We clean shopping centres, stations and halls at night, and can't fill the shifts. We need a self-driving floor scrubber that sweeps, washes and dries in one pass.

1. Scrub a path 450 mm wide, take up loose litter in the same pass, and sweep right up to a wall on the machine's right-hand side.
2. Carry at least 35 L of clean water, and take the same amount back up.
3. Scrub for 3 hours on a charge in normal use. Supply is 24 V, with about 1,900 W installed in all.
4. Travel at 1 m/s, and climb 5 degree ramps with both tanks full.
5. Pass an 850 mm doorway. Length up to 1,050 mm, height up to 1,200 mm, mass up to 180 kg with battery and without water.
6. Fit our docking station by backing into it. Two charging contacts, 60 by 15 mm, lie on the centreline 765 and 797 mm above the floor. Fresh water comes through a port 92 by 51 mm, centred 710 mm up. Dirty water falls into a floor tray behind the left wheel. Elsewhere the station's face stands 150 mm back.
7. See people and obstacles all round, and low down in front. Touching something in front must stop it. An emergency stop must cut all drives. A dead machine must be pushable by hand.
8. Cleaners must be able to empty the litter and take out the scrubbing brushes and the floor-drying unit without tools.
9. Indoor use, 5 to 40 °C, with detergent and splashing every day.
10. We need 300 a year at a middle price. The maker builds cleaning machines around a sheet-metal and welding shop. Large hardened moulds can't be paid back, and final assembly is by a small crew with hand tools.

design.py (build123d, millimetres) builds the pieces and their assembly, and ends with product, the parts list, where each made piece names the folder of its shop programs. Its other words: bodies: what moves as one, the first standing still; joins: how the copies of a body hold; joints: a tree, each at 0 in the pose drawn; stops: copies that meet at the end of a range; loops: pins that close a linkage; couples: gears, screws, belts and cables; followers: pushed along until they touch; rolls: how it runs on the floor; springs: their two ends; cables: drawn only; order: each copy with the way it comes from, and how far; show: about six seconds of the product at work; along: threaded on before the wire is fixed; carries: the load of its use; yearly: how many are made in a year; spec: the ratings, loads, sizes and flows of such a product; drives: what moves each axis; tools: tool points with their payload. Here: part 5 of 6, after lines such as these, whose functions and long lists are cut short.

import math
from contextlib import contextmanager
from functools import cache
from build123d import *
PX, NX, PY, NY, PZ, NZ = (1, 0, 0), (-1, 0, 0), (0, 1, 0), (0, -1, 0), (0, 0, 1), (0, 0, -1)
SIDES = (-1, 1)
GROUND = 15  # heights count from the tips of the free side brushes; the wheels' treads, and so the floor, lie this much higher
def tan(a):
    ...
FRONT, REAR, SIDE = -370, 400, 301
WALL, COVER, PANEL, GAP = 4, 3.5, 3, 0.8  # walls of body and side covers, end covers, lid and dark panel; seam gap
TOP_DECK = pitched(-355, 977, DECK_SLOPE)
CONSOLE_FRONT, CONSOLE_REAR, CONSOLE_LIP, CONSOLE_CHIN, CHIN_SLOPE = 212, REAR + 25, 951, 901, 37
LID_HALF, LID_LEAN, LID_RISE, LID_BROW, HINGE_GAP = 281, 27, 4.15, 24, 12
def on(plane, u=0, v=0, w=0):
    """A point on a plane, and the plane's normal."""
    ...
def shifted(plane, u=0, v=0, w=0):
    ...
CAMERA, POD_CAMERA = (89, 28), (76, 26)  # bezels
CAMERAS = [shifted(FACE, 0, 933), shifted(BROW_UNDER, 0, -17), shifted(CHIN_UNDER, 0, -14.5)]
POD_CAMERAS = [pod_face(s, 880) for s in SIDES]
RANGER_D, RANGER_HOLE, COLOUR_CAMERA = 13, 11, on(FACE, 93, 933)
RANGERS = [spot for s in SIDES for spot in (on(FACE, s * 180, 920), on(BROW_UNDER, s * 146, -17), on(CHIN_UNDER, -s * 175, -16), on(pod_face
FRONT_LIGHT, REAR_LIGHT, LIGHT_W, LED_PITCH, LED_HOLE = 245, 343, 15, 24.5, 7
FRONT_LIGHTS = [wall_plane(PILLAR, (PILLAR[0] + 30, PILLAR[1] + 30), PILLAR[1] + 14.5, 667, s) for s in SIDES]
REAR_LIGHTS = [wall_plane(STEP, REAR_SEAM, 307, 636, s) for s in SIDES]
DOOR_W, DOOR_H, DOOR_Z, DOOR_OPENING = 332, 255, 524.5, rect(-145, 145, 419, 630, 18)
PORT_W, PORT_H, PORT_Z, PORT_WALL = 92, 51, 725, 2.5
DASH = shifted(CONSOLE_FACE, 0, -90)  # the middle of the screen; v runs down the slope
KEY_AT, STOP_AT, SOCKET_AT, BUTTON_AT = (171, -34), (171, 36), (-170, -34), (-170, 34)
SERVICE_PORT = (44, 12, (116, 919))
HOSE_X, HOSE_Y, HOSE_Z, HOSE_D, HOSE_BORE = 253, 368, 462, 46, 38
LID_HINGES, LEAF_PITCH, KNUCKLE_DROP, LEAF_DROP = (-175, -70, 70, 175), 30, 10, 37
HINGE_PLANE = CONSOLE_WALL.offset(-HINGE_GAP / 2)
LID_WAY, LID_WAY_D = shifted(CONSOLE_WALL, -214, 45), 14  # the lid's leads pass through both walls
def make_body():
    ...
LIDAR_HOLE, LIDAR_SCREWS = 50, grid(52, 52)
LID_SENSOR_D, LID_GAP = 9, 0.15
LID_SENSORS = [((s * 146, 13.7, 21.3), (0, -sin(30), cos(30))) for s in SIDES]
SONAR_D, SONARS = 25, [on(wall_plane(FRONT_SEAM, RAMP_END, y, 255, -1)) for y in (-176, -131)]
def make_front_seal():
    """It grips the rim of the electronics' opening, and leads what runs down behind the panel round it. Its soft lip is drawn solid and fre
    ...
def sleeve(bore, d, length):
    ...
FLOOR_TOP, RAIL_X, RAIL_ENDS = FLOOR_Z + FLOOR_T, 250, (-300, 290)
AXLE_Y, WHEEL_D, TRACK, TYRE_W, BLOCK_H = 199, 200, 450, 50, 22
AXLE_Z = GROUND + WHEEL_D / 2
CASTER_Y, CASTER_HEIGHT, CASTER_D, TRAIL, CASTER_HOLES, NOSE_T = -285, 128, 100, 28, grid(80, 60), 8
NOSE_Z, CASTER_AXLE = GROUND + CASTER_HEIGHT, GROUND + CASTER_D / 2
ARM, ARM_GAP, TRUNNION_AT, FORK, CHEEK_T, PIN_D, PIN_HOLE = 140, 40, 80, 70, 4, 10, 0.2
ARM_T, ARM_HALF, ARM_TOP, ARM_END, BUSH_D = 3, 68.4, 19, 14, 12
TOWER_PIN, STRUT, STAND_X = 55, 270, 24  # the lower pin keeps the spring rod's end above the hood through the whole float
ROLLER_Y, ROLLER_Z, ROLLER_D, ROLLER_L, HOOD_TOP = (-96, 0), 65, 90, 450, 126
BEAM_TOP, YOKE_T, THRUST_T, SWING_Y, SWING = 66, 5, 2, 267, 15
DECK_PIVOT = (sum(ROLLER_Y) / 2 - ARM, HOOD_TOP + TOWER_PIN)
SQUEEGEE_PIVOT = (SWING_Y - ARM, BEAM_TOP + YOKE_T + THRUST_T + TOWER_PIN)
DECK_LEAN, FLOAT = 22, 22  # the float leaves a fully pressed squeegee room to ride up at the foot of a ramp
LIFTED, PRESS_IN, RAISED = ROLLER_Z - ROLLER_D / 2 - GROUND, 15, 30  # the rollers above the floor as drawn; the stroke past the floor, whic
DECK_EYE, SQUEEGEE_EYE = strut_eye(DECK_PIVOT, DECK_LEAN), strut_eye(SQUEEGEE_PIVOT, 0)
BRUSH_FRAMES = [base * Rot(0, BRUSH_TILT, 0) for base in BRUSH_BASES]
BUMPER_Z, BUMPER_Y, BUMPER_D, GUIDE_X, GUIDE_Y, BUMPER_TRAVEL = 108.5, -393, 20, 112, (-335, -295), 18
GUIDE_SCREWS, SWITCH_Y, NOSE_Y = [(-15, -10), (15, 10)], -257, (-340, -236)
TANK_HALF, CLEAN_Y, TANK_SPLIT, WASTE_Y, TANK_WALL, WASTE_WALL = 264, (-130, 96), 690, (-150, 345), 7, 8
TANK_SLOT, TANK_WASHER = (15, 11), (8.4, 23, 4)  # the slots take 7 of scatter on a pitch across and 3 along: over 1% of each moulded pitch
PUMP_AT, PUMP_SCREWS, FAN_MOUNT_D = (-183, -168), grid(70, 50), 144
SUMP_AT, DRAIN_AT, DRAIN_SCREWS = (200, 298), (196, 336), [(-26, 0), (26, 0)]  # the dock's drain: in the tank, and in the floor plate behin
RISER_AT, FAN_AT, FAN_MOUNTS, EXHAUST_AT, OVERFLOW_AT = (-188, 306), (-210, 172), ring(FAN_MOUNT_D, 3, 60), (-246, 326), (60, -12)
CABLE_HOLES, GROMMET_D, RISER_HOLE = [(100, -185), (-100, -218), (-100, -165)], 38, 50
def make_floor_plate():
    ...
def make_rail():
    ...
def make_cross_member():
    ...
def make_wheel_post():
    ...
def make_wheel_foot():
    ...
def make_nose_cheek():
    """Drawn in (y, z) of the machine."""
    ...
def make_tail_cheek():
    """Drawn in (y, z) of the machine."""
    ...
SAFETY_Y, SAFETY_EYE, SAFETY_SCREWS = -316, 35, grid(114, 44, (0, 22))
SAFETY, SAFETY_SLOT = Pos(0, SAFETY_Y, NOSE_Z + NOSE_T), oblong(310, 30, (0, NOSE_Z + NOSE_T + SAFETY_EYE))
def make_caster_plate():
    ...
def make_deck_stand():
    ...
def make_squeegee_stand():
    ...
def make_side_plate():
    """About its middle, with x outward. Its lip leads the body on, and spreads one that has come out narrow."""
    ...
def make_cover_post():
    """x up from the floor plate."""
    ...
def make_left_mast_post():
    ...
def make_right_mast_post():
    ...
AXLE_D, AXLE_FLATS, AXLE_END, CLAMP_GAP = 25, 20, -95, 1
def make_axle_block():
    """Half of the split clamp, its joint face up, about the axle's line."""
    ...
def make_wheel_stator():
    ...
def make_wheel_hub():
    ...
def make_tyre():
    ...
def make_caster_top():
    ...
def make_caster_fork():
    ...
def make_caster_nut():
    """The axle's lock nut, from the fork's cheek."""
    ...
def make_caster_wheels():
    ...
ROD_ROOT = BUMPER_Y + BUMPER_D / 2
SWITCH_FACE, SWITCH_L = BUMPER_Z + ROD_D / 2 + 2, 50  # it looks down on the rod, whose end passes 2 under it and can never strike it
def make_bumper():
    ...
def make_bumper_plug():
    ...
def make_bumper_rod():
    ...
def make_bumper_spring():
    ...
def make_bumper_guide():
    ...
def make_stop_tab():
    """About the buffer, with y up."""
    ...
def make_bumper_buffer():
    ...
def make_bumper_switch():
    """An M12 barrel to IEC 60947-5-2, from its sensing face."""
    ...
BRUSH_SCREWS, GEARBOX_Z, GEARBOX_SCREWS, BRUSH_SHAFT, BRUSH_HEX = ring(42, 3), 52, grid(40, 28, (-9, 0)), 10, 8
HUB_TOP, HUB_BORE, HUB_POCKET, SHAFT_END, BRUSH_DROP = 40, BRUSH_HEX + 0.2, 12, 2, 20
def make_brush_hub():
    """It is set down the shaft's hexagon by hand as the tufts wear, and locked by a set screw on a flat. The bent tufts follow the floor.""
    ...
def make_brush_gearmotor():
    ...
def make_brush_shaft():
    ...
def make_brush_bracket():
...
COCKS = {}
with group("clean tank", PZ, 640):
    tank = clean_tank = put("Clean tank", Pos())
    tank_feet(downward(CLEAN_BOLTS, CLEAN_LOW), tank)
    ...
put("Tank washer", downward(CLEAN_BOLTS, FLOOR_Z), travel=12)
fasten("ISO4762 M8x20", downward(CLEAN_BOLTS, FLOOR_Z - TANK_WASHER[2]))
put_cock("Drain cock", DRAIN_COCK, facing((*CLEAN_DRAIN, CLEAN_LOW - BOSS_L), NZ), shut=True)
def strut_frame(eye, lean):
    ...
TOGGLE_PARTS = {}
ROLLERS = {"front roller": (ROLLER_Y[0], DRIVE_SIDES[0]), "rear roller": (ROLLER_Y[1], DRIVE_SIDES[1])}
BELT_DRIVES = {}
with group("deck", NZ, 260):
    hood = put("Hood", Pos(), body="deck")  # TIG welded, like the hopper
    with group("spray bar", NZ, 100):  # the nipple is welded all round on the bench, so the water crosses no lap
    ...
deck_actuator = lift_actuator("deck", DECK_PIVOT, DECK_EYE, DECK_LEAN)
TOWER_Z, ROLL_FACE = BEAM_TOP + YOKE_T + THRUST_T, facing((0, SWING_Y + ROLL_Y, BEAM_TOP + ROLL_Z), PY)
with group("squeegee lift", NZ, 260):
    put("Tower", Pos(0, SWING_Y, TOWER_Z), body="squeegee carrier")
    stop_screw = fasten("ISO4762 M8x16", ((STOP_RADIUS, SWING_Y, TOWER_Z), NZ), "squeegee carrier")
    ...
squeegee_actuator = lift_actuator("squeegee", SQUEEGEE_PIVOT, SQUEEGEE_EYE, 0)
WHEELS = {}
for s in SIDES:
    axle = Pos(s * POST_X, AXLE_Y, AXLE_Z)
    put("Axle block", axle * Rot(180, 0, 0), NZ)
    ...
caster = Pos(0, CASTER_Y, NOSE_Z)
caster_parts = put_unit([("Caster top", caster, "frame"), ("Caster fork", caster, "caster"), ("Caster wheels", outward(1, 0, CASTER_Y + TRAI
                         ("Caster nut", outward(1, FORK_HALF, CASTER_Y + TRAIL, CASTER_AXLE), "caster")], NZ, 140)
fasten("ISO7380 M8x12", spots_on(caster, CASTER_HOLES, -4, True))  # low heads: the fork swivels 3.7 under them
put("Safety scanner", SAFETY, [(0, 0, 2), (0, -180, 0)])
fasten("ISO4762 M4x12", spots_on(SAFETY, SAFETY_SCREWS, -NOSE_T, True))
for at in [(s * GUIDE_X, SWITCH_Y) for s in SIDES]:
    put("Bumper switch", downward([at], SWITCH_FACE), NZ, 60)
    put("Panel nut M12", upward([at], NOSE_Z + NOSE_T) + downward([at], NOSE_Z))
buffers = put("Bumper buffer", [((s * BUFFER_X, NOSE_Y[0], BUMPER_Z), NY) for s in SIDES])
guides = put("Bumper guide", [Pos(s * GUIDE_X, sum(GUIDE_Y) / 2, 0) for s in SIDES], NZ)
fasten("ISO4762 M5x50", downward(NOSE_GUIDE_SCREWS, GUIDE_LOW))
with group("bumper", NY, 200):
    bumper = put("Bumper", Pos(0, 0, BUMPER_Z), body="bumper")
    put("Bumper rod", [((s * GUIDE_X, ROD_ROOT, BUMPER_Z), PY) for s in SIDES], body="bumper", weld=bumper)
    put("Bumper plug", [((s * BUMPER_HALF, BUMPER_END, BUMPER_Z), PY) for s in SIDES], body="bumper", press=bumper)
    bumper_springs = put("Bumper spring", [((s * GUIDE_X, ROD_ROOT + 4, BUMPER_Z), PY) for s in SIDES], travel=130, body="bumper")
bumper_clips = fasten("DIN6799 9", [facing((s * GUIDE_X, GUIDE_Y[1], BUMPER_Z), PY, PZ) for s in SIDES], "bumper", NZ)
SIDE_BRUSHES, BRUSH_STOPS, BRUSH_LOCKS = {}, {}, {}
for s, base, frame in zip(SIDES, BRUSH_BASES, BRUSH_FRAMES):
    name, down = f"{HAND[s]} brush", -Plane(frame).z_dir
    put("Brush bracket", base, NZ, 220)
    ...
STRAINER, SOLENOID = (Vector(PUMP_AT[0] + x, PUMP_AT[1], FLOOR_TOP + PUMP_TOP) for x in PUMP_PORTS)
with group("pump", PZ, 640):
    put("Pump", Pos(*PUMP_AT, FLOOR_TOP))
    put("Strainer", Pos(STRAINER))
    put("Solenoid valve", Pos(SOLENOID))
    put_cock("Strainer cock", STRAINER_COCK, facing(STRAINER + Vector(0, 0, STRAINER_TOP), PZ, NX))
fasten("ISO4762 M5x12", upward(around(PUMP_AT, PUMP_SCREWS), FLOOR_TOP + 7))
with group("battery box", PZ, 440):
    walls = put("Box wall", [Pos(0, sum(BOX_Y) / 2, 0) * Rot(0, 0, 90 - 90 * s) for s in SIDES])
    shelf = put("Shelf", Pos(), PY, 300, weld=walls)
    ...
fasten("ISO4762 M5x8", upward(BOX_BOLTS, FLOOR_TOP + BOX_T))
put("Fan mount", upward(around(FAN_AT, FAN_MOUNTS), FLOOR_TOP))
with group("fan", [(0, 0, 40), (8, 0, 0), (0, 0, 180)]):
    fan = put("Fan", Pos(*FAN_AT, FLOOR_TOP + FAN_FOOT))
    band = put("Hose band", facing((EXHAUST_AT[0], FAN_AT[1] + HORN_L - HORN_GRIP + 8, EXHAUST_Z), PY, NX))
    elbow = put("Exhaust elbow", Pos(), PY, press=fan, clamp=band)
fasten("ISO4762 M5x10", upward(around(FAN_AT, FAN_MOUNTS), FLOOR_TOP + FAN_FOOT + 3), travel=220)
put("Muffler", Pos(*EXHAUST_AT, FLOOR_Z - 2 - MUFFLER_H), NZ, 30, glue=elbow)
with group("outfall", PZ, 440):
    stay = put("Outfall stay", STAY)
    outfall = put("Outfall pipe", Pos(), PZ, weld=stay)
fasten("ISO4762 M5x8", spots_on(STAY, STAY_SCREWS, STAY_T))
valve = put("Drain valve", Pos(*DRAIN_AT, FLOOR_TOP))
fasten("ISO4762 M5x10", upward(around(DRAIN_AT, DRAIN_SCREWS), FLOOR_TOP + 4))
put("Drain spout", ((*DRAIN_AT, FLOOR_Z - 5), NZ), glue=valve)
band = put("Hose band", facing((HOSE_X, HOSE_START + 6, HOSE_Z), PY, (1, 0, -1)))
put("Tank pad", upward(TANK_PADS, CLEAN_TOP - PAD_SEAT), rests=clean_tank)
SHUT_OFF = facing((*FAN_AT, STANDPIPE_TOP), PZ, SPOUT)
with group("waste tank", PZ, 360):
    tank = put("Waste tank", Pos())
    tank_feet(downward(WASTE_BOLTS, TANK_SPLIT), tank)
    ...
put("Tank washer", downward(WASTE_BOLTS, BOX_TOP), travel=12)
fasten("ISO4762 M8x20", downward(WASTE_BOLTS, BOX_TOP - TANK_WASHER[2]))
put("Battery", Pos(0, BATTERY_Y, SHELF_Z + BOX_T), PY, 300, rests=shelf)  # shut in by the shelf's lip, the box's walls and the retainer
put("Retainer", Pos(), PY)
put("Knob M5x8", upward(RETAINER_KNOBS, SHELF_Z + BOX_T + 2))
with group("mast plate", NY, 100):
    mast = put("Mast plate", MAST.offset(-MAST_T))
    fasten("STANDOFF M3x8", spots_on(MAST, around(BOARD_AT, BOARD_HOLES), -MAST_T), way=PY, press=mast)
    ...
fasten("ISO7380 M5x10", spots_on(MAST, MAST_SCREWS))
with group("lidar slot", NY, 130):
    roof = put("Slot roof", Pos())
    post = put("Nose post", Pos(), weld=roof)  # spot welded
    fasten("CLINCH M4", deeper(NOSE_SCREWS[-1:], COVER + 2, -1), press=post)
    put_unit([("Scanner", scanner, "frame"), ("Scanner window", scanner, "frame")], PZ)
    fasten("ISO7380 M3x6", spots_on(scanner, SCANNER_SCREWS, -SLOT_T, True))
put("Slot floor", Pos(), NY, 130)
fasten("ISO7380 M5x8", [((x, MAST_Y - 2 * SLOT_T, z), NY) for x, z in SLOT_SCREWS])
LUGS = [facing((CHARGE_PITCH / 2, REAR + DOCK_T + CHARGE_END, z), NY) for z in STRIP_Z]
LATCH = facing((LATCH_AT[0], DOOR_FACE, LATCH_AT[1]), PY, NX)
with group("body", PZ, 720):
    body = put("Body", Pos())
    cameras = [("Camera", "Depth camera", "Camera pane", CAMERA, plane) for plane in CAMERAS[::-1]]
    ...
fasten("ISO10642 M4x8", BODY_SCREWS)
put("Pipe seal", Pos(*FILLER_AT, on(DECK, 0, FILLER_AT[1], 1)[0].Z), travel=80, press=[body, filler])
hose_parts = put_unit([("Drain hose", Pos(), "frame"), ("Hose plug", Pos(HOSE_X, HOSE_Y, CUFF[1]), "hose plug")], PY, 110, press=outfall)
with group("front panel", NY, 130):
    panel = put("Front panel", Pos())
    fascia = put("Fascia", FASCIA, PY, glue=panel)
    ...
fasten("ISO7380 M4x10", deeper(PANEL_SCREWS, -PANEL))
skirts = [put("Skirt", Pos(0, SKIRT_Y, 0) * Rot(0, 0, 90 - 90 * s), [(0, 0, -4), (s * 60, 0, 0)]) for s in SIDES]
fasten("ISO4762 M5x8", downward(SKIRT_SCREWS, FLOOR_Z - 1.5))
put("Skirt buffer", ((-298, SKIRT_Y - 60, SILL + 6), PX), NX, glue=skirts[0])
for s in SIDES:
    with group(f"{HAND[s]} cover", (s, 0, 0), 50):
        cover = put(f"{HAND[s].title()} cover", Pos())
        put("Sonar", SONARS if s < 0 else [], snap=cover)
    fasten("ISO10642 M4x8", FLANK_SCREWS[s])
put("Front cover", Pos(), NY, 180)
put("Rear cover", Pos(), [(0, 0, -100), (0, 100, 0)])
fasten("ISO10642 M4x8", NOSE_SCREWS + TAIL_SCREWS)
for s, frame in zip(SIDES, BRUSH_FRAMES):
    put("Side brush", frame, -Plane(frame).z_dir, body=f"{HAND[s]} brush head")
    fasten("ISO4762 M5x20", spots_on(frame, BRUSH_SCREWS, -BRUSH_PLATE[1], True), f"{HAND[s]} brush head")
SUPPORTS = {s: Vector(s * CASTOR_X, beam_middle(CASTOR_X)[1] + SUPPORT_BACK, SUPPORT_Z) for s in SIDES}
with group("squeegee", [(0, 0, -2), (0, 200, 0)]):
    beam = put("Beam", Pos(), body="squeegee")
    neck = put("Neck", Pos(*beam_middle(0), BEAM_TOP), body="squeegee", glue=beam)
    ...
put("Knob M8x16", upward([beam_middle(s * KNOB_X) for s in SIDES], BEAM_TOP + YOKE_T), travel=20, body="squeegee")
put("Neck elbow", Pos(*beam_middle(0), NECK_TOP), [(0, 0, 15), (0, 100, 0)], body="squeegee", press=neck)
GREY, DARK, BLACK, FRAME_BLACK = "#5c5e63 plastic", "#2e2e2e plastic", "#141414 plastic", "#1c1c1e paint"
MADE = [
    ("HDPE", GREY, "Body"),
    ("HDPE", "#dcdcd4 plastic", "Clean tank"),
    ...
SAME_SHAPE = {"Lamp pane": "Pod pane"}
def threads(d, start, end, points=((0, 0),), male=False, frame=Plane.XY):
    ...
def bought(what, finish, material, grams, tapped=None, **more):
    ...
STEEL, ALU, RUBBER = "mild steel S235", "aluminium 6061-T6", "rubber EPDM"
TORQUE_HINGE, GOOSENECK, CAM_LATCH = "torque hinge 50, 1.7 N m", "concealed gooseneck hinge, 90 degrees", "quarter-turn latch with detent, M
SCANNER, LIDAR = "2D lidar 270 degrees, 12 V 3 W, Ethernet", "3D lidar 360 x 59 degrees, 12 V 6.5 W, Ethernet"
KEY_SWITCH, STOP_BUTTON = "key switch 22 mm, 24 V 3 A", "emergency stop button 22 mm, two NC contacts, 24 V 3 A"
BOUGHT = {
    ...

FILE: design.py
    "Safety relay": bought("configurable two-channel safety relay 24 V 6 A, with contactor feedback, a delayed output and separate outputs for stop button, bumper and scanner", "#e2b400 plastic", "PA6", 160),
    "Converter": bought("DC-DC converter 24 V to 12 V 120 W", "aluminium", ALU, 280),
    "Wheel drive": bought("dual servo drive 24 V, 2 x 30 A peak, with brake outputs, two-channel safe torque off, a safe direction input and a safe speed input", "#2b2d31 paint", ALU, 620),
    "Roller drive": bought("brushless motor driver 24 V 20 A, 30 A peak", "#1f5fbf paint", ALU, 200),
    "Contactor": bought("contactor 24 V 100 A with mirror contact", BLACK, "PA6", 240), "Dock relay": bought("relay 24 V 70 A", BLACK, "PA6", 70),
    "Precharge relay": bought("precharge relay 24 V 10 A with resistor 3.3 ohm", BLACK, "PA6", 90),
    "Logic fuses": bought("fuse block 32 V with negative bar, one 5 A and four 2 A fuses", BLACK, "PA6", 60),
    "Fuse holder": bought("fuse block 32 V with negative bar, 80 A, 70 A and two 10 A fuses", "#b3261e plastic", "PA6", 70),
    "Drive fuses": bought("fuse block 32 V with negative bar, one 40 A and three 25 A fuses", BLACK, "PA6", 80),
    "Scanner": bought(SCANNER, "#4c4e53 plastic", "PC", 170, threads(3, 0, 8, SCANNER_SCREWS)), "Scanner window": bought(SCANNER, "#08080a plastic", "PC", 20),
    "Safety scanner": bought("safety-rated laser scanner, 24 V 4 W, with two-channel output, on a mounting plate, IP65", "#e2b400 paint", ALU, 800, threads(4, 0, 5, SAFETY_SCREWS)),
    "Lidar": bought(LIDAR, "#1c1c1e paint", ALU, 240, threads(4, -PANEL, -PANEL - 9, LIDAR_SCREWS) + threads(3, -PANEL - LIDAR_H, 6 - PANEL - LIDAR_H, LIDAR_FEET)),
    "Lidar dome": bought(LIDAR, "#08080a plastic", "PC", 25),
    "Depth camera": bought("stereo depth camera, USB 5 V 2 W", "#26262a paint", ALU, 55), "Pod camera": bought("stereo side camera, USB 5 V 1 W", "#26262a paint", ALU, 40),
    "Pod lamp": bought("LED work lamp 24 V 2 W", "white plastic", "PC", 30), "Colour camera": bought("bullet camera 13, USB 5 V 1 W", "#08080a plastic", "PC", 6),
    "Ranger": bought("time-of-flight sensor 13, addressed RS-485, 5 V 0.1 W", BLACK, "PC", 4), "Lid sensor": bought("time-of-flight sensor 9, addressed RS-485, 5 V 0.1 W", BLACK, "PC", 2),
    "Sonar": bought("ultrasonic sensor 25, addressed RS-485, 5 V 0.2 W, IP67", "#26262a plastic", "PC", 22),
    "Speaker": bought("oval loudspeaker 8 ohm 5 W", BLACK, STEEL, 190),
    "Screen": bought("touch screen 10.1 in, 12 V 6 W", "#1d1e21 plastic", "glass", 720),
    "Key switch": bought(KEY_SWITCH, "chrome", "zinc", 60, threads(22, 0, -15, male=True)), "Key": bought(KEY_SWITCH, BLACK, "PA6", 8),
    "Stop button": bought(STOP_BUTTON, BLACK, "PA6", 45, threads(22, 0, -15, male=True)), "Stop button head": bought(STOP_BUTTON, "#d81e12 plastic", "PA6", 14),
    "Socket": bought("Ethernet panel socket 22 mm with flap", "stainless steel", "zinc", 45, threads(22, 0, -15, male=True)),
    "Start button": bought("push button 16 mm, 24 V 2 A", "stainless steel", "stainless steel 304", 18, threads(16, 0, -15, male=True)),
    "Panel nut M22": bought("panel nut M22 x 1", "steel", "brass C360", 8, threads(22, 0, 4)), "Panel nut M16": bought("panel nut M16 x 1", BLACK, "PA6", 1, threads(16, 0, 4)),
    "Panel nut M12": bought("panel nut M12 x 1", "nickel", "brass C360", 4, threads(12, 0, 4)),
    "Service port": bought("double USB panel socket, 5 V", BLACK, "PC", 14),
    "Lid hinge leaf": bought(TORQUE_HINGE, FRAME_BLACK, "zinc", 65, threads(4, HINGE_GAP / 2, HINGE_GAP / 2 - LEAF_T, LEAF_SCREWS)),
    "Lid hinge arm": bought(TORQUE_HINGE, FRAME_BLACK, "zinc", 50, threads(4, -HINGE_GAP / 2, LEAF_T - HINGE_GAP / 2, LEAF_SCREWS)),
    "Door hinge leaf": bought(GOOSENECK, "zinc steel", "zinc", 80, threads(4, DOOR_AXIS[1] + WALL - REAR, -NECK_T / 2, DOOR_LEAF_SCREWS, frame=Plane.XZ)),
    "Door hinge neck": bought(GOOSENECK, "zinc steel", "zinc", 90),
    "Latch": bought(CAM_LATCH, "#9a9ca0 paint", "zinc", 60, threads(22, 0, -16, male=True)),
    "Latch handle": bought(CAM_LATCH, "chrome", "zinc", 35, threads(5, PAWL_SEAT - PAWL_T + 0.2, PAWL_SEAT + 9)),
    **{f"Knob M{d}x{length}": bought(f"star knob DIN 6336 M{d} x {length}", BLACK, "PA6", 3 * d, threads(d, 0, -length, male=True)) for d, length in ((5, 8), (5, 10), (6, 30), (8, 16))},
}
PIECES = {name: {"folder": SAME_SHAPE.get(name, name).lower().replace(" ", "_"), "material": material, "finish": finish} for material, finish, names in MADE for name in names.split(", ")}
PIECES["Swing pin"]["threads"] = threads(10, SWING_PIN[-1][1], SWING_PIN[6][1] + 3, male=True)
PIECES["Charge post"]["threads"] = threads(12, CHARGE_END, -4, male=True) + threads(6, CHARGE_END, CHARGE_END + CHARGE_TAP)
PIECES.update(BOUGHT, **{name: {"bought": standard} for name, standard in FASTENERS.items()})


# ---------------------------------------------------------------- how it moves
def hinge(name, parent, moves, at, axis, **more):
    return {"name": name, "type": "hinge", "on": parent, "moves": moves, "at": above_floor(at), "axis": xyz(axis), **more}


def slide(name, parent, moves, at, axis, travel, **more):
    return {**hinge(name, parent, moves, at, axis, range=list(travel), **more), "type": "slide"}


def drive(joint, parts, rated, peak, speed, **more):
    return {"joint": joint, "by": parts[:2], "rated": rated, "peak": peak, "speed": speed, **more}


JOINTS, DRIVES, LOOPS, STOPS, SPRINGS, COUPLES, FOLLOWERS, STROKES = [], [], [], [], [], [], [], {}
for s, frame in zip(SIDES, BRUSH_FRAMES):
    wheel, brush, roller, support = (f"{HAND[s]} {part}" for part in ("wheel", "brush", "guide roller", "support wheel"))
    JOINTS += [hinge(wheel, "frame", wheel, (s * TRACK / 2, AXLE_Y, AXLE_Z), PX), hinge(brush, "frame", brush, frame.position, Plane(frame).z_dir * -s)]
    DRIVES += [drive(wheel, WHEELS[wheel], 15, 35, 630, brake=True), drive(brush, SIDE_BRUSHES[brush], 1.5, 2.2, 720)]
    JOINTS.append(slide(f"{brush} height", brush, f"{brush} head", frame.position, -Plane(frame).z_dir, (0, BRUSH_DROP), holds_by=BRUSH_LOCKS[brush]))
    STOPS += [{"joint": f"{brush} height", "at": at, "between": pair} for at, pair in BRUSH_STOPS[brush].items()]
JOINTS += [hinge("caster swivel", "frame", "caster", caster.position, PZ), hinge("caster wheels", "caster", "caster wheels", (0, CASTER_Y + TRAIL, CASTER_AXLE), PX)]
for name, carried, (y, z), eye, lean, lowest, parts, actuator in (
        ("deck", "deck", DECK_PIVOT, DECK_EYE, DECK_LEAN, LIFTED, deck_parts, deck_actuator),
        ("squeegee", "squeegee carrier", SQUEEGEE_PIVOT, SQUEEGEE_EYE, 0, BLADE_LOW - GROUND, squeegee_parts, squeegee_actuator)):
    strut = Plane(strut_frame(eye, lean))
    rises = {"pressed": -LIFTED - PRESS_IN, "touching": -lowest, "raised": RAISED - LIFTED}
    STROKES[name] = {stage: round(STRUT - math.dist(eye, (y + TRUNNION_AT * math.sqrt(1 - (h / ARM) ** 2), z + TRUNNION_AT * h / ARM)), 1) for stage, h in rises.items()}
    JOINTS += [hinge(f"{name} lower arm", "frame", f"{name} lower arm", (0, y, z), PX), hinge(f"{name} upper arm", "frame", f"{name} upper arm", (0, y, z + ARM_GAP), PX),
               hinge(f"{name} tower", f"{name} lower arm", carried, (0, y + ARM, z), PX), hinge(f"{name} actuator eye", "frame", f"{name} actuator", (0, *eye), PX),
               slide(f"{name} lift", f"{name} actuator", f"{name} rod", (0, *eye), strut.z_dir, (STROKES[name]["pressed"], STROKES[name]["raised"])),
               slide(f"{name} float", f"{name} rod", f"{name} trunnion", (0, y + TRUNNION_AT, z), strut.z_dir, (0, FLOAT), after={f"{name} lift": STROKES[name]["pressed"]})]
    LOOPS += [{"between": [f"{name} upper arm", carried], "at": above_floor((0, y + ARM, z + ARM_GAP)), "axis": PX},
              {"between": [f"{name} trunnion", f"{name} lower arm"], "at": above_floor((0, y + TRUNNION_AT, z)), "axis": PX}]
    STOPS += [{"joint": f"{name} float", "at": at, "between": [parts["trunnion"], parts[other]]} for at, other in ((0, "washer"), (FLOAT, "spring rod"))]
    FOLLOWERS.append({"joint": f"{name} float", "between": [parts["trunnion"], parts["washer"]], "toward": -1})
    SPRINGS.append({"copy": parts["spring"], "from": [f"{name} trunnion", above_floor(on(strut, w=SEAT)[0])], "to": [f"{name} rod", above_floor(on(strut, w=ROD_END - COLLAR)[0])]})
    DRIVES.append(drive(f"{name} lift", actuator, 750, 1000, 6))
for name, (y, s) in ROLLERS.items():
    JOINTS += [hinge(name, "deck", name, (0, y, ROLLER_Z), (s, 0, 0)), hinge(f"{name} motor", "deck", f"{name} motor", (0, y, MOTOR_Z), (s, 0, 0))]
    COUPLES.append({"follows": name, "drive": f"{name} motor", "between": BELT_DRIVES[name][2:4], "belt": BELT_DRIVES[name][4]})
    DRIVES.append(drive(f"{name} motor", BELT_DRIVES[name], 1.9, 2.8, 12000))
for name, (base, lever, bail) in TOGGLE_PARTS.items():
    toggle = TOGGLES[name]
    JOINTS += [hinge(f"{name} toggle", "deck", f"{name} lever", on(toggle, 0, *TOGGLE_PIVOT)[0], toggle.x_dir, range=[0, TOGGLE_OPEN], holds_by=[lever, base]),
               hinge(f"{name} bail", f"{name} lever", f"{name} bail", on(toggle, 0, *BAIL_EYE)[0], toggle.x_dir, range=[-TOGGLE_OPEN, 2])]
    FOLLOWERS.append({"joint": f"{name} bail", "between": [bail, base], "toward": 1})
JOINTS += [hinge("squeegee swing", "squeegee carrier", "squeegee link", (0, SWING_Y, BEAM_TOP), PZ, range=[-SWING, SWING], holds_by="load"),  # the blades' drag trails it
           hinge("squeegee roll", "squeegee link", "squeegee", ROLL_FACE.origin, PY, range=[-ROLL, ROLL], holds_by="load", after={"squeegee lift": STROKES["squeegee"]["raised"]})]  # let down, the floor levels it
STOPS += [{"joint": f"squeegee {name}", "at": s * end, "between": pair} for name, end, pair in (("swing", SWING, [swing_link, stop_screw]), ("roll", ROLL, [yoke, roll_screw])) for s in SIDES]
for s, bumper_spring in zip(SIDES, bumper_springs):
    JOINTS += [hinge(f"{HAND[s]} guide roller", "squeegee", f"{HAND[s]} guide roller", (*beam_middle(s * GUIDE_ROLLER_X), GUIDE_ROLLER_Z[0]), PZ),
               hinge(f"{HAND[s]} support wheel", "squeegee", f"{HAND[s]} support wheel", SUPPORTS[s], PX)]
    SPRINGS.append({"copy": bumper_spring, "from": ["bumper", above_floor((s * GUIDE_X, ROD_ROOT + 4, BUMPER_Z))], "to": ["frame", above_floor((s * GUIDE_X, GUIDE_Y[0], BUMPER_Z))]})
LID_OPEN = 80
JOINTS += [slide("bumper", "frame", "bumper", (0, BUMPER_Y, BUMPER_Z), PY, (0, BUMPER_TRAVEL)),
           hinge("lid", "frame", "lid", on(HINGE_PLANE, 0, KNUCKLE_DROP)[0], NX, range=[0, LID_OPEN], holds_by=lid_hinges[0]),
           hinge("door", "frame", "door", (*DOOR_AXIS, DOOR_Z), NZ, range=[0, DOOR_OPEN], after={"latch": 90}, holds_by="hand"),
           hinge("latch", "door", "latch", LATCH.origin, PY, range=[0, 90], holds_by=latch_parts),
           hinge("drain nozzle", "frame", "hose plug", (HOSE_X, HOSE_Y, CUFF[1]), PZ, range=[0, 180], holds_by=hose_parts),
           slide("float ball", "frame", "float ball", on(SHUT_OFF, *CAGE_AT, BALL_LOW)[0], PZ, (0, BALL_RISE), holds_by="load"),
           hinge("key", "frame", "key", dash[0].origin, -DASH.z_dir, range=[0, 90], holds_by=key_parts),
           slide("stop button", "frame", "stop button", dash[1].origin, -DASH.z_dir, (0, STOP_TRAVEL), holds_by=stop_parts)]
JOINTS += [hinge(name, "frame", name, ball.origin, ball.z_dir, range=[0, 90], holds_by=parts) for name, (ball, parts) in COCKS.items()]
STOPS += [{"joint": "bumper", "at": 0, "between": [bumper_clips[0], guides[0]]}, {"joint": "bumper", "at": BUMPER_TRAVEL, "between": [bumper, buffers[0]]},
          {"joint": "door", "at": DOOR_OPEN, "between": door_hinges[0]}, {"joint": "lid", "at": 0, "between": [lid, body]},
          *[{"joint": "float ball", "at": at, "between": shut_off} for at in (0, BALL_RISE)]]


# ---------------------------------------------------------------- cables and hoses
# Their plugs, ties and hose clips, and all ring lugs but those of the charge strips, are left out
CABLES, RUN, UNDER_MAST, OVER_MAST, UNDER_FLOOR, ALLEY = [], -323, 425, 915, 233, 279
POWER, SIGNAL, HOSE = "#b3261e plastic", "black rubber", "#8f9aa3 plastic"


def cable(d, finish, *points):
    """Straight runs through (x, y, z) or (x, y, z, body), with bends of a little over three diameters."""
    line, owners, through = [Vector(*p[:3]) for p in points], [p[3] if p[3:] else "frame" for p in points], []
    for k, point in enumerate(line):
        a = (point - line[k - 1] if k else line[1] - point).normalized()
        b = (line[k + 1] - point).normalized() if k < len(line) - 1 else a
        run = 3.3 * d * tan(a.get_angle(b) / 2)
        for spot, way in ((point - a * run, a), (point + b * run, b))[:1 + (run > 0.1)]:
            if not through or math.dist(above_floor(spot), through[-1][1]) > 0.5:
                through.append([owners[k], above_floor(spot), xyz(way)])
    CABLES.append({"d": d, "finish": finish, "through": through})


def socket(name, u=0, v=0, copy=0, run=RUN):
    """From a unit's face out to the plane in which the harness runs."""
    depth, (x, z) = (UNITS[name][2], UNITS[name][4][copy]) if name in UNITS else (BOARD_LIFT + BOARD_T, BOARD_AT)
    return [(x + u, MAST.origin.Y - depth, z + v), (x + u, run, z + v)]


def link(d, finish, start, end, *between):
    cable(d, finish, *start, *[(x, start[1][1], z) for x, z in between], *end[::-1])


def below(x, z=UNDER_MAST, y=-205):
    """Under the mast plate to the room behind it."""
    return [(x, RUN, z), (x, y, z)]


def above(x, z=OVER_MAST, y=-205):
    return below(x, z, y)


def through_floor(hole, du, dv, z=UNDER_MAST, low=UNDER_FLOOR):
    x, y = CABLE_HOLES[hole][0] + du, CABLE_HOLES[hole][1] + dv
    return [*below(x, z, y), (x, y, low)]


def lead(frame, point, way, length, body="frame"):
    """The last straight run into a part that lies in frame."""
    end, out = (place(frame) * Pos(*point)).position, Plane(place(frame)).from_local_coords(way) - place(frame).position
    return [(*(end + out * length), body), (*end, body)]


def back(ranger, length=14):
    return lead(ranger, (0, 0, -RANGER_L), NZ, length)


# The control board's connectors, one for each lead: the height of each row from the board's middle, its pitch, and its names.
PLUG_ROWS = [(66, 14, ["computer", "battery", "drives", "right rangers", "lid sensors", "left rangers", "sonars", "low float", "full float", "waste float"]),
             (-12, 14.5, ["lamp", "right front light", "left front light", "right rear light", "left rear light", "water", "fill", "drain", "dock", "stop"]),
             (-66, 23, ["right brush", "deck lift", "squeegee lift", "left brush", "pump", "supply"])]
PLUGS = {name: ((k - (len(names) - 1) / 2) * pitch, v) for v, pitch, names in PLUG_ROWS for k, name in enumerate(names)}


def plug(name):
    return socket("Control board", *PLUGS[name])


def port(k, top=OVER_MAST):
    """The computer's USB, screen and Ethernet sockets lie in two rows on its top, where their plugs have room."""
    _, h, _, _, [(x, z)] = UNITS["Computer"]
    return [(x + 22 * (k % 4 - 1.5), MAST.origin.Y - (14, 32)[k // 4], level) for level in (z + h / 2, top)]


def head_run(side, k):
    """Along the body's wall beside the waste tank, and up over its roof into the console."""
    return [(side * ALLEY, -200, 950 - 7 * k), (side * ALLEY, 150, 950 - 7 * k), (side * (ALLEY - 3), 232 + 6 * k, 1006 - k)]


# Rails: battery 24 V -> 80 A fuse -> two contactors in series -> drive fuses, 16 mm2 -> wheel drive (40 A, 6 mm2), two roller drives and the fan (25 A, 4 mm2 each). All return through the negative bar.
#   The first contactor and the precharge relay close first, and fill the drives' capacitors through 3.3 ohm (9 A at most); the second, which bridges the resistor, closes 0.3 s later.
#   Battery -> 10 A fuse -> control board, whose own relay feeds its motors and valves, and -> 10 A fuse -> converter. Both return through the fuse holder's negative bar, and its 6 mm2 link to the drive fuses' bar.
#   Converter, 12 V 10 A -> logic fuses -> computer (5 A), router, screen, 2D lidar and 3D lidar (2 A each), each by its own two-core lead.
#   The computer's USB gives the cameras 5 V; the control board makes 5 V for the small sensors. Each group of its thin leads has a resetting fuse of 0.5 or 1.1 A.
#   Control board -> 1.1 A resetting fuse -> safety relay, 24 V 0.82 A with what it feeds: both contactors' coils (4.5 W each), the precharge relay, the board's relay, the bumper switches and the safety scanner.
#   Charge strips -> dock plug -> dock relay (dead until docked) -> 70 A fuse -> battery. A fused lead from the strips' side feeds the board's controller and the relay's coil through a diode, so a flat battery charges too.
#   The heavy cables between battery, strips, dock relay, contactor and fuses are single cores; the others carry both leads.
# Wheel motors, their encoders and brakes: wheel drive, one hybrid cable each. Roller motors and Hall sensors: roller drives. Drives, fan and battery talk by CAN.
# Side brushes, lift actuators and pump: the control board's five bridges, 2.9 A. Valves, lights, dock relay: its MOSFETs. Potentiometers and floats: its inputs. Rangers and sonars: its two RS-485 buses.
# Stop button and key switch: the safety relay, which takes both channels of the wheel drive's safe torque off, and drops both contactors, the precharge relay and the board's relay.
#   The brakes then fall on and the valves shut, while the computer stays on. The relay reads both mirror contacts, and does not start again if one contactor has welded.
# Bumper switches: the safety relay's second output, to the wheel drive's safe direction input. The contactors stay in: the drive brakes and refuses to run forward, but backs off at 0.1 m/s until the bumper is free.
#   The bumper is the last guard: the lidars slow the machine to 0.1 m/s near anything in its way.
# Safety scanner: the safety relay's third output, to the wheel drive's safe speed input. While anything is in its field, the drive holds 0.1 m/s, whatever the computer asks.
# The start button wakes the battery. The body's leads are tied to its wall and come off with it; they are plugged in through the front opening and the battery door.
def from_battery(rise):
    z = BATTERY_PLUG_Z + rise
    return [(110, BATTERY_REAR + 9, z), (160, BATTERY_REAR + 9, z), (160, 245, z), (ALLEY, 245, z), (ALLEY, -165, z)]


def at_dock_plug(pole, end):
    return lead(dock_plug, (end * DOCK_PLUG[0] / 2, pole * 8, DOCK_PLUG[2] / 2), (end, 0, 0), 42)


def from_dock_plug(pole):
    *_, (_, y, z, _) = start = at_dock_plug(pole, -1)[::-1]
    return [*start, (ALLEY, y, z), (ALLEY, -170, z), (160, -228, 600)]


for pole, lug in zip(SIDES, LUGS):
    cable(8, POWER if pole < 0 else SIGNAL, *lead(lug, (LUG_L, 0, LUG_D / 2 + 0.5), PX, 97)[::-1], *at_dock_plug(pole, 1))
cable(9, POWER, *from_battery(0), (130, -165, 440), (102, RUN, 405), *socket("Fuse holder", 0, -14)[::-1])
cable(9, SIGNAL, *from_battery(-11), (166, -165, 428), (132, RUN, 400), *socket("Drive fuses", -6, -16)[::-1])
cable(4, SIGNAL, *from_battery(32), *below(120, 447, -165)[::-1], (-80, RUN, 447), *plug("battery")[::-1])
cable(8, POWER, *from_dock_plug(-1), *below(-160, 438, -228)[::-1], *socket("Dock relay", -6, 14)[::-1])
cable(8, SIGNAL, *from_dock_plug(1), *below(160, 438, -228)[::-1], *socket("Drive fuses", 8, -16)[::-1])
link(8, POWER, socket("Dock relay", 0, -14), socket("Fuse holder", -8, -4), (-102, 450), (94, 450))
link(4, SIGNAL, plug("dock"), socket("Dock relay", 8, 14))
link(9, POWER, socket("Fuse holder", 6, 4), socket("Contactor", 0, 16))
link(9, POWER, socket("Contactor", 12, -16), socket("Contactor", 10, 14, 1), (143, 590), (143, 742))
link(9, POWER, socket("Contactor", 10, -4, 1), socket("Drive fuses", -10, 4), (128, 724))
link(4, POWER, socket("Precharge relay", 8, 14), socket("Contactor", -10, 14, 1))
link(5, SIGNAL, socket("Fuse holder", -10, -21), socket("Drive fuses", -12, -21))
link(10, POWER, socket("Drive fuses", 10, 16), socket("Wheel drive", 30, -60))
link(8, POWER, socket("Drive fuses", 0, 16), socket("Roller drive", 0, -30, 1))

link(8, POWER, socket("Drive fuses", -10, 16), socket("Roller drive", 0, -30))
link(5, POWER, socket("Fuse holder", -8, 18), plug("supply"))
link(5, POWER, socket("Fuse holder", -8, 8), socket("Converter", 20, 0))
link(5, POWER, socket("Converter", 20, 20), socket("Logic fuses", -12, -8), (-140, 720))
link(5, POWER, socket("Logic fuses", -12, 18), socket("Computer", 40, -34))
link(4, POWER, socket("Logic fuses", -12, 10), socket("Router", 18, 0), (-153, 738))
cable(4, SIGNAL, *port(4), (-215, -290, OVER_MAST), (-215, RUN, 690), *socket("Router", 10, 20)[::-1])
link(4, SIGNAL, socket("Computer", 25, -60), plug("computer"), (-100, 610))
link(4, SIGNAL, plug("drives"), socket("Roller drive", -10, 0), (80, 610))
link(4, SIGNAL, socket("Roller drive", 0, 30), socket("Roller drive", 0, 30, 1))
link(4, SIGNAL, socket("Roller drive", 12, 30, 1), socket("Wheel drive", 15, -60))
link(5, SIGNAL, plug("stop"), socket("Safety relay", 10, -25))
link(4, SIGNAL, socket("Safety relay", 0, -25), socket("Contactor", 12, 0), (-80, 470), (150, 470))
link(4, SIGNAL, socket("Safety relay", 16, 12), socket("Contactor", -10, -2, 1), (-96, 726))
link(4, SIGNAL, socket("Safety relay", 2, 12), socket("Precharge relay", -8, 4), (-110, 732))
link(5, SIGNAL, socket("Safety relay", -12, 12), socket("Wheel drive", -35, -28), (-124, 752))
for s, hole in ((1, 0), (-1, 1)):
    x = CABLE_HOLES[hole][0] - s * 8
    cable(9, SIGNAL, *socket("Wheel drive", -15 + 12 * s, -60), *[(100, RUN, 610)] * (s < 0), *through_floor(hole, -s * 8, 0, 410), (x, AXLE_Y, UNDER_FLOOR), (x, AXLE_Y, AXLE_Z), (s * (TRACK / 2 + AXLE_END), AXLE_Y, AXLE_Z))
    cable(4, SIGNAL, *socket("Safety relay", 6 * s - 6, -12), *through_floor(hole, 0, -11, 400 + 5 * s, 215), *lead(Pos(s * GUIDE_X, SWITCH_Y, SWITCH_FACE), (0, 0, SWITCH_L), PZ, 30))
    motor_end = lead(BRUSH_FRAMES[s > 0], (-102, 3, GEARBOX_Z + 19), NX, 22)
    cable(5, SIGNAL, *plug(f"{HAND[s]} brush"), *through_floor(hole, s * 9, -4, 432, 225), *motor_end)
for (name, (y, s)), hole in zip(ROLLERS.items(), (0, 2)):
    start = through_floor(hole, s * 5, 8, 440, 235)
    cable(9, SIGNAL, *socket("Roller drive", 10, -38, s > 0), *start, (s * 165, y - 110, 215, "deck"), (s * 165, y - 85, MOTOR_Z, "deck"), (s * 165, y - 40, MOTOR_Z, "deck"))
cable(5, SIGNAL, *socket("Safety relay", 18, -12), *through_floor(1, 8, -10, 398, 225), *lead(SAFETY, (-50, 41, 49), NX, 42))  # through the hole in the nose cheek
cable(5, SIGNAL, *plug("deck lift"), (-60, RUN, 420), (-60, -250, 420), *lead(strut_frame(DECK_EYE, DECK_LEAN), (20, 36, -31), PX, 40, "deck actuator"))
cable(5, SIGNAL, *plug("squeegee lift"), *below(70, 420, -160), (ALLEY, -160, 345), (ALLEY, 190, 345), *lead(strut_frame(SQUEEGEE_EYE, 0), (-20, 36, -31), NX, 70, "squeegee actuator"))
for d, finish, start, z in ((8, POWER, socket("Drive fuses", 10, 0), 20), (4, SIGNAL, socket("Roller drive", -16, 12), 32)):
    motor = lead(Pos(*FAN_AT, FLOOR_TOP + FAN_FOOT) * Rot(0, 0, 225), (FAN_MOTOR_D / 2, 0, z), PX, 51)
    cable(d, finish, *start, *below(100 + 5 * d, z + 410, -190), (-ALLEY + 4, -150, z + 450), (-ALLEY + 4, -60, z + 450), (-ALLEY, 40, motor[0][2]), *motor)
cable(4, SIGNAL, *plug("pump"), *below(-80, 415, -168), (-80, -168, 314), (PUMP_AT[0] + PUMP_END, PUMP_AT[1], 314))
cable(4, SIGNAL, *plug("water"), *below(-70, 408, -168), (-110, -168, SOLENOID.Z + 24), (SOLENOID.X + COIL_REACH, SOLENOID.Y, SOLENOID.Z + 24))
cable(4, SIGNAL, *plug("drain"), *below(80, 436, -150), (ALLEY, -150, 400), (ALLEY, 170, 400), (DRAIN_AT[0], 170, 316), (DRAIN_AT[0], DRAIN_AT[1] - 72, 316))
cable(4, SIGNAL, *plug("fill"), *below(88, 442, -145), (ALLEY, -145, 620), (ALLEY, 108, 620), (230, 108, 664), (CLEAN_INLET[0][0] + 12, 125, 664))
cable(4, SIGNAL, *plug("low float"), *below(FLOATS[0][0][0] - 14, 400, -190), (FLOATS[0][0][0], -190, 320), (FLOATS[0][0][0], CLEAN_Y[0] - 8, 320))
for k, (name, ((x, y, z), _)) in enumerate(zip(("full float", "waste float"), FLOATS[1:])):
    cable(4, SIGNAL, *plug(name), *below(x - 6 * k, 444, -200 - 8 * k), (x, -200 - 8 * k, z), (x, y - 8, z))
sonar = Vector(SONARS[0][0]) - SONARS[0][1] * 12
cable(3, SIGNAL, *plug("sonars"), *through_floor(2, -9, -6, 446, 226), (sonar.X, sonar.Y, 226), (sonar.X, sonar.Y, sonar.Z - SONAR_D / 2))
for s in SIDES:
    for name, planes, length in (("front", FRONT_LIGHTS, FRONT_LIGHT), ("rear", REAR_LIGHTS, REAR_LIGHT)):
        end = lead(planes[s > 0], (LIGHT_PLUG - length / 2, 0, -WALL - BOARD_T), NZ, 20)
        alley = [(s * ALLEY, -175, 490), (s * ALLEY, 230, 490)] if planes is REAR_LIGHTS else []
        cable(3, SIGNAL, *plug(f"{HAND[s]} {name} light"), *below(s * 150, 447, -200), (s * 245, -200, 490), *alley, *end)
    feed = port(2) if s > 0 else [*plug("lamp"), (-88, RUN, 620), (-88, RUN, 870), (-138, RUN, OVER_MAST)]  # the pods: a camera, and a lamp
    cable(4, SIGNAL, *feed, (-130 + 8 * s, -200, OVER_MAST), (s * 235, -200, 905), *lead(POD_CAMERAS[s > 0], (0, 0, -WALL - CAMERA_DEPTH), NZ, 16))
for k, plane in enumerate(CAMERAS[:2]):
    cable(4, SIGNAL, *port(5 + k), (-100, RUN, OVER_MAST), *lead(plane, (-CAMERA[0] / 2 + 14, 0, -WALL - 13), NX, 30))
recess_camera = lead(shifted(FASCIA, 0, RECESS_FLOOR_Z), (-CAMERA[0] / 2 + 14, 0, CAMERA_SEAT - 13), NX, 42)
cable(4, SIGNAL, *port(3), (*recess_camera[0][:2], OVER_MAST), *recess_camera)
cable(3, SIGNAL, *socket("Computer", 25, -30), (-100, -300, GRILLE_Z + 20), *lead(shifted(FASCIA, 0, GRILLE_Z), (-22.5, 0, SPEAKER_SEAT - 20), NX, 55))
cable(5, SIGNAL, *socket("Router", -10, -20), (-150, RUN, 600), (-110, RUN, 365), (-31, SCANNER_Y, 365))
cable(3, POWER, *socket("Logic fuses", 0, -12), (-92, RUN, 716), (-92, RUN, 372), (-60, SCANNER_Y, 372), (-31, SCANNER_Y, 372))
cable(4, POWER, *socket("Logic fuses", 0, 18), (-120, RUN, 764), (-120, RUN, 880), *above(-145, 908, -200), *head_run(-1, 5), (-150, 270, 997), *lead(DASH, (-100, 20, -20), NX, 35))
cable(6, SIGNAL, *port(1, 950), (-153, -200, 950), *head_run(-1, 0), (-135, 240, 1006), *lead(DASH, (-100, 0, -20), NX, 35))
cable(4, SIGNAL, *port(0, 943), (-175, -200, 943), *head_run(-1, 1), (-140, 250, 1003), (-130, 360, 975), (-90, 372, 930), *lead(CAMERAS[2], (CAMERA[0] / 2 - 14, 0, -WALL - 13), PX, 30))
cable(5, SIGNAL, *socket("Safety relay", 10, 25), (-102, RUN, 880), *above(-90, 936, -200), *head_run(1, 2), (KEY_AT[0] + 35, 260, 1002), (STOP_AT[0] + 35, 358, 970), (STOP_AT[0] + 10, 364, 962))
cable(4, SIGNAL, *lead(dash[0], (10, 0, -30), PX, 18)[::-1], *lead(dash[1], (10, 0, -30), PX, 18))
cable(5, SIGNAL, *socket("Router", 0, 28), (-171, RUN, 870), *above(-190, 936, -205), *head_run(-1, 2), (-215, 255, 1004), *lead(dash[2], (-10, 0, -24), NX, 30))
cable(3, SIGNAL, *lead(dash[3], (0, 0, -30), NZ, 12)[::-1], (-160, 365, 850), (72, 365, 850), (72, 384, 690), (72, BATTERY_REAR + 9, 620), (72, BATTERY_REAR + 9, BATTERY_PLUG_Z + 40))


def into_lid(u, v=0):
    """A slack loop in the console, and through both walls under the hinges' line."""
    return [(-238, 295, 998), *[(*on(LID_WAY, u, v, w)[0], body) for w, body in ((62, "frame"), (WALL / 2, "frame"), (-HINGE_GAP - PANEL / 2, "lid"), (-50, "lid"))]]


cable(6, SIGNAL, *socket("Router", -10, 20), (-181, RUN, 870), *above(-200, 929, -200), *head_run(-1, 3), *into_lid(2), (-150, 130, 1044, "lid"), (0, 60, 1050, "lid"), *lead(LIDAR_FRAME, (0, 32.5, -22), PY, 60, "lid"))
cable(3, POWER, *socket("Logic fuses", 10, 18), (-128, RUN, 772), (-128, RUN, 875), *above(-160, 902, -200), *head_run(-1, 6), *into_lid(-2, 4), (-150, 122, 1042, "lid"), (-12, 54, 1050, "lid"),
      *lead(LIDAR_FRAME, (-12, 32.5, -22), PY, 60, "lid"))
SENSOR_WIRE, ON_DECK = 2.5, TOP_DECK.from_local_coords
for s, (ahead, brow, chin, pod) in zip(SIDES, (RANGERS[:4], RANGERS[4:])):  # each side's rangers hang on one bus
    cable(SENSOR_WIRE, SIGNAL, *plug(f"{HAND[s]} rangers"), (s * 82, RUN, 615), (s * 82, RUN, 868), (s * 180, RUN, 900), *back(ahead, 28))
    cable(SENSOR_WIRE, SIGNAL, *back(ahead)[::-1], *back(brow))
    cable(SENSOR_WIRE, SIGNAL, *back(ahead, 20)[::-1], (s * 215, -300, 950), (s * 250, -210, 955), *back(pod))
    cable(SENSOR_WIRE, SIGNAL, *back(pod, 20)[::-1], (s * ALLEY, -110, 957), (s * ALLEY, 150, 965), (s * (ALLEY - 3), 250, 1002), (s * 235, 262, 999), (s * 220, 365, 975), (s * 215, 378, 940), *back(chin))
cable(SENSOR_WIRE, SIGNAL, *lead(SONARS[0], (0, 0, -SONAR_L), NZ, 12)[::-1], *lead(SONARS[1], (0, 0, -SONAR_L), NZ, 12))
cable(3, SIGNAL, *port(7), (60, RUN, OVER_MAST), *back(COLOUR_CAMERA, 24))
cable(3, SIGNAL, *lead(DASH, (100, 0, -20), PX, 25)[::-1], (SERVICE_PORT[2][0] + 6, 372, 962), *lead(((SERVICE_PORT[2][0], CONSOLE_REAR, SERVICE_PORT[2][1]), PY), (0, 0, -20), NZ, 25))
lid_eyes = [lead(TOP_DECK.location * place(spot), (-s * LID_SENSOR_D / 2, 0, 3 - LID_SENSOR_L), (-s, 0, 0), 20, "lid") for s, spot in zip(SIDES, LID_SENSORS)]
cable(SENSOR_WIRE, SIGNAL, *plug("lid sensors"), (-76, RUN, 615), (-84, RUN, 885), *above(-185, 922, -200), *head_run(-1, 4), *into_lid(-3), (-170, 140, 1040, "lid"), (*ON_DECK((-150, 440, 28)), "lid"), *lid_eyes[0])
cable(SENSOR_WIRE, SIGNAL, *lid_eyes[0][::-1], *lid_eyes[1])

# Water: clean tank -> cock -> strainer -> pump -> solenoid valve -> spray bar. Air: squeegee -> inlet pipe -> basket -> waste tank -> ball shut-off -> fan -> exhaust elbow -> muffler.
# At the dock: coupling -> fill valve -> clean tank, and waste tank -> ball valve -> spout -> floor tray. The drain cock empties the clean tank through its floor.
cable(13, HOSE, (CLEAN_OUTLET[0][0], CLEAN_Y[0] - STUB, 308), (CLEAN_OUTLET[0][0], -200, 308), (CLEAN_OUTLET[0][0], -200, 520), (STRAINER.X, STRAINER.Y, 520), (STRAINER.X, STRAINER.Y, STRAINER.Z + STRAINER_TOP + STRAINER_COCK[2] + COCK_END))
cable(13, HOSE, (SOLENOID.X, SOLENOID.Y, SOLENOID.Z + 60), (SOLENOID.X, SOLENOID.Y, 455), (-86, -195, 485), (-94, -168, 380), (-94, -168, 255), (SPRAY_INLET, SPRAY_AT[0], 195, "deck"), (SPRAY_INLET, SPRAY_AT[0], HOOD_TOP + 26, "deck"))
cable(13, HOSE, (30, REAR - PORT_DEPTH - 14, PORT_Z), (120, REAR - PORT_DEPTH - 14, PORT_Z), (CLEAN_INLET[0][0], 352, 640), (CLEAN_INLET[0][0], CLEAN_Y[1] + BOSS_L + FILL_VALVE_L, 640))
cable(31, HOSE, (*SUMP_AT, TANK_SPLIT - STUB), (*SUMP_AT, 600), (*DRAIN_AT, 440), (*DRAIN_AT, FLOOR_TOP + 88))
cable(42, SIGNAL, (*FAN_AT, TANK_SPLIT - STUB), (*FAN_AT, FLOOR_TOP + FAN_FOOT + FAN_TOP + STUB))


def s_bend(low, high):
    """Two equal arcs from one upright run to another: their meeting point and their end."""
    chord = (high - low).normalized()
    return [["frame", above_floor((low + high) / 2), xyz(chord * 2 * chord.Z - Vector(PZ))], ["frame", above_floor(high), PZ]]


# The suction hose slides in its grommet; its bow above the floor plate is the slack for the squeegee's swing and stroke.
SUCTION_FOOT, SUCTION_BOW, SUCTION_HEAD = Vector(*RISER_AT, FLOOR_TOP + 2), Vector(-214, 372, 464), Vector(*INLET_AT, INLET_LOW)
CABLES.append({"d": 42, "finish": SIGNAL, "through": [["squeegee", above_floor(Vector(*beam_middle(0), NECK_TOP + NECK_RISE) + NECK_OUTLET * NECK_REACH), xyz(NECK_OUTLET)],
                                                     ["frame", above_floor(SUCTION_FOOT), PZ], *s_bend(SUCTION_FOOT, SUCTION_BOW), *s_bend(SUCTION_BOW, SUCTION_HEAD)]})


def copies(name, piece):
    return [Pos(0, 0, -GROUND) * spot * piece for spot in PLACES[name]]


if __name__ == "__main__":
    assembly = Compound(children=[
        *copies("Floor plate", make_floor_plate()),  # Floor plate
        *copies("Rail", make_rail()),  # Rail
        *copies("Cross member", make_cross_member()),  # Cross member
        *copies("Wheel post", make_wheel_post()),  # Wheel post
        *copies("Wheel foot", make_wheel_foot()),  # Wheel foot
        *copies("Nose cheek", make_nose_cheek()),  # Nose cheek
        *copies("Tail cheek", make_tail_cheek()),  # Tail cheek
        *copies("Caster plate", make_caster_plate()),  # Caster plate
        *copies("Stop tab", make_stop_tab()),  # Stop tab
        *copies("Deck stand", make_deck_stand()),  # Deck stand
        *copies("Squeegee stand", make_squeegee_stand()),  # Squeegee stand
        *copies("Side plate", make_side_plate()),  # Side plate
        *copies("Cover post", make_cover_post()),  # Cover post
        *copies("Right mast post", make_right_mast_post()),  # Right mast post
        *copies("Left mast post", make_left_mast_post()),  # Left mast post
        *copies("Grommet", grommet(GROMMET_D)),  # Grommet
        *copies("Hose grommet", grommet(RISER_HOLE)),  # Hose grommet
        *copies("Clean tank", make_clean_tank()),  # Clean tank
        *copies("Insert boss", make_insert_boss()),  # Insert boss
        *copies("Tank insert", make_tank_insert()),  # Tank insert
        *copies("Tank washer", sleeve(*TANK_WASHER)),  # Tank washer
        *copies("Tank pad", make_tank_pad()),  # Tank pad
        *copies("Well nut", make_well_nut()),  # Well nut
        *copies("Well nut core", make_well_nut_core()),  # Well nut core
        *copies("Water spigot", make_water_spigot()),  # Water spigot
        *copies("Tank boss", make_tank_boss()),  # Tank boss
        *copies("Float seal", make_float_seal()),  # Float seal
        *copies("Float switch", make_float_switch()),  # Float switch
        *copies("Pipe seal", make_pipe_seal()),  # Pipe seal
        *copies("Filler pipe", make_filler_pipe()),  # Filler pipe
        *copies("Overflow pipe", make_overflow_pipe()),  # Overflow pipe
        *copies("Filler cap", make_filler_cap()),  # Filler cap
        *copies("Fill valve", make_fill_valve()),  # Fill valve
        *copies("Drain cock", cock(*DRAIN_COCK)),  # Drain cock
        *copies("Drain cock handle", cock_handle(*DRAIN_COCK)),  # Drain cock handle
        *copies("Hood", make_hood()),  # Hood
        *copies("Shroud", make_shroud()),  # Shroud
        *copies("Shroud cap", make_shroud_cap()),  # Shroud cap
        *copies("Apron", make_apron()),  # Apron
        *copies("Hanger pin", keyhole_pin(HANGER_L)),  # Hanger pin
        *copies("Skirt carrier", make_skirt_carrier()),  # Skirt carrier
        *copies("Catch pin", keyhole_pin(CATCH_L)),  # Catch pin

        *copies("Shroud skirt", make_shroud_skirt()),  # Shroud skirt
        *copies("Flap carrier", make_flap_carrier()),  # Flap carrier
        *copies("Flap", make_flap()),  # Flap
        *copies("Toggle base", make_toggle_base()),  # Toggle base
        *copies("Toggle lever", make_toggle_lever()),  # Toggle lever
        *copies("Toggle bail", make_toggle_bail()),  # Toggle bail
        *copies("Spray bar", make_spray_bar()),  # Spray bar
        *copies("Spray nipple", make_spray_nipple()),  # Spray nipple
        *copies("Left deck end", make_left_deck_end()),  # Left deck end
        *copies("Right deck end", make_right_deck_end()),  # Right deck end
        *copies("Tower", make_tower()),  # Tower
        *copies("Bearing housing", make_bearing_housing()),  # Bearing housing
        *copies("Bearing outer ring", make_bearing_outer_ring()),  # Bearing outer ring
        *copies("Bearing inner ring", make_bearing_inner_ring()),  # Bearing inner ring
        *copies("Roller shaft", make_roller_shaft()),  # Roller shaft
        *copies("Roller brush", make_roller_brush()),  # Roller brush
        *copies("Idler door", make_idler_door()),  # Idler door
        *copies("Idler shaft", make_idler_shaft()),  # Idler shaft
        *copies("Knob M5x10", star_knob(5, 10)),  # Knob M5x10
        *copies("Roller motor", make_roller_motor()),  # Roller motor
        *copies("Motor shaft", make_motor_shaft()),  # Motor shaft
        *copies("Roller pulley", make_roller_pulley()),  # Roller pulley
        *copies("Motor pulley", make_motor_pulley()),  # Motor pulley
        *copies("Belt", make_belt()),  # Belt
        *copies("Belt guard", make_belt_guard()),  # Belt guard
        *copies("Lift arm", make_lift_arm()),  # Lift arm
        *copies("Bush", make_bush()),  # Bush
        *copies("Trunnion", make_trunnion()),  # Trunnion
        *copies("Rod bush", sleeve(PIN_D + 0.08, BUSH_D, TRUNNION)),  # Rod bush
        *copies("Trunnion screw", shoulder_screw(PIN_D, TRUNNION_SHOULDER, 8, 12)),  # Trunnion screw
        *copies("Lift spring", make_lift_spring()),  # Lift spring
        *copies("Spring rod", make_spring_rod()),  # Spring rod
        *copies("Link pin", make_link_pin()),  # Link pin
        *copies("Hopper", make_hopper()),  # Hopper
        *copies("Hopper wall", make_hopper_wall()),  # Hopper wall
        *copies("Hopper end", make_hopper_end()),  # Hopper end
        *copies("Hopper peg", make_hopper_peg()),  # Hopper peg
        *copies("Hopper face", make_hopper_face()),  # Hopper face
        *copies("Knob M5x8", star_knob(5, 8)),  # Knob M5x8
        *copies("Actuator", make_actuator()),  # Actuator
        *copies("Actuator rod", make_actuator_rod()),  # Actuator rod
        *copies("Eye spacer", make_eye_spacer()),  # Eye spacer
        *copies("Eye pin", make_eye_pin()),  # Eye pin
        *copies("Thrust washer", make_thrust_washer()),  # Thrust washer
        *copies("Yoke", make_yoke()),  # Yoke
        *copies("Swing link", make_swing_link()),  # Swing link
        *copies("Swing pin", make_swing_pin()),  # Swing pin
        *copies("Axle block", make_axle_block()),  # Axle block
        *copies("Wheel stator", make_wheel_stator()),  # Wheel stator
        *copies("Wheel hub", make_wheel_hub()),  # Wheel hub
        *copies("Tyre", make_tyre()),  # Tyre
        *copies("Caster top", make_caster_top()),  # Caster top
        *copies("Caster fork", make_caster_fork()),  # Caster fork
        *copies("Caster wheels", make_caster_wheels()),  # Caster wheels
        *copies("Caster nut", make_caster_nut()),  # Caster nut
        *copies("Bumper switch", make_bumper_switch()),  # Bumper switch
        *copies("Panel nut M12", nut(12, 17, 4)),  # Panel nut M12
        *copies("Bumper buffer", make_bumper_buffer()),  # Bumper buffer
        *copies("Bumper guide", make_bumper_guide()),  # Bumper guide
        *copies("Bumper", make_bumper()),  # Bumper
        *copies("Bumper rod", make_bumper_rod()),  # Bumper rod
        *copies("Bumper plug", make_bumper_plug()),  # Bumper plug
        *copies("Bumper spring", make_bumper_spring()),  # Bumper spring
        *copies("Brush bracket", make_brush_bracket()),  # Brush bracket
        *copies("Brush gearmotor", make_brush_gearmotor()),  # Brush gearmotor
        *copies("Brush shaft", make_brush_shaft()),  # Brush shaft
        *copies("Brush hub", make_brush_hub()),  # Brush hub
        *copies("Pump", make_pump()),  # Pump
        *copies("Strainer", make_strainer()),  # Strainer
        *copies("Strainer cock", cock(*STRAINER_COCK)),  # Strainer cock
        *copies("Strainer cock handle", cock_handle(*STRAINER_COCK)),  # Strainer cock handle
        *copies("Solenoid valve", make_solenoid_valve()),  # Solenoid valve
        *copies("Box wall", make_box_wall()),  # Box wall
        *copies("Shelf", make_shelf()),  # Shelf
        *copies("Box top", make_box_top()),  # Box top
        *copies("Box front", make_box_front()),  # Box front
        *copies("Dock plug", make_dock_plug()),  # Dock plug
        *copies("Fan mount", make_fan_mount()),  # Fan mount
        *copies("Fan", make_fan()),  # Fan
        *copies("Exhaust elbow", make_exhaust_elbow()),  # Exhaust elbow
        *copies("Muffler", make_muffler()),  # Muffler
        *copies("Drain valve", make_drain_valve()),  # Drain valve
        *copies("Drain spout", make_drain_spout()),  # Drain spout
        *copies("Waste tank", make_waste_tank()),  # Waste tank
        *copies("Drain spigot", make_drain_spigot()),  # Drain spigot
        *copies("Standpipe", make_standpipe()),  # Standpipe
        *copies("Fan screen", make_fan_screen()),  # Fan screen
        *copies("Float ball", make_float_ball()),  # Float ball
        *copies("Inlet pipe", make_inlet_pipe()),  # Inlet pipe
        *copies("Basket cradle", make_basket_cradle()),  # Basket cradle
        *copies("Tank connector", make_tank_connector()),  # Tank connector
        *copies("Connector gasket", sleeve(G_TANK, CONNECTOR_D, CONNECTOR_GASKET)),  # Connector gasket
        *copies("Backnut", nut(G_TANK, 60, 9)),  # Backnut
        *copies("Basket", make_basket()),  # Basket
        *copies("Outfall pipe", make_outfall_pipe()),  # Outfall pipe
        *copies("Outfall stay", make_outfall_stay()),  # Outfall stay
        *copies("Hose band", make_hose_band()),  # Hose band
        *copies("Hatch gasket", make_hatch_gasket()),  # Hatch gasket
        *copies("Hatch", make_hatch()),  # Hatch
        *copies("Knob M6x30", star_knob(6, 30)),  # Knob M6x30
        *copies("Battery", make_battery()),  # Battery
        *copies("Retainer", make_retainer()),  # Retainer
        *copies("Mast plate", make_mast_plate()),  # Mast plate
        *copies("Control board", make_control_board()),  # Control board
        *copies("Computer", make_unit("Computer")),  # Computer
        *copies("Router", make_unit("Router")),  # Router
        *copies("Safety relay", make_unit("Safety relay")),  # Safety relay
        *copies("Converter", make_unit("Converter")),  # Converter
        *copies("Wheel drive", make_unit("Wheel drive")),  # Wheel drive
        *copies("Roller drive", make_unit("Roller drive")),  # Roller drive
        *copies("Contactor", make_unit("Contactor")),  # Contactor
        *copies("Precharge relay", make_unit("Precharge relay")),  # Precharge relay
        *copies("Dock relay", make_unit("Dock relay")),  # Dock relay
        *copies("Drive fuses", make_unit("Drive fuses")),  # Drive fuses
        *copies("Fuse holder", make_unit("Fuse holder")),  # Fuse holder
        *copies("Logic fuses", make_unit("Logic fuses")),  # Logic fuses
        *copies("Slot roof", make_slot_roof()),  # Slot roof
        *copies("Nose post", make_nose_post()),  # Nose post
        *copies("Scanner", make_scanner()),  # Scanner
        *copies("Scanner window", make_scanner_window()),  # Scanner window
        *copies("Safety scanner", make_safety_scanner()),  # Safety scanner
        *copies("Slot floor", make_slot_floor()),  # Slot floor
        *copies("Body", make_body()),  # Body
        *copies("Deck seal", make_deck_seal()),  # Deck seal
        *copies("Front seal", make_front_seal()),  # Front seal
        *copies("Catch socket", make_catch_socket()),  # Catch socket
        *copies("Camera gasket", make_camera_gasket()),  # Camera gasket
        *copies("Camera bezel", make_camera_bezel()),  # Camera bezel
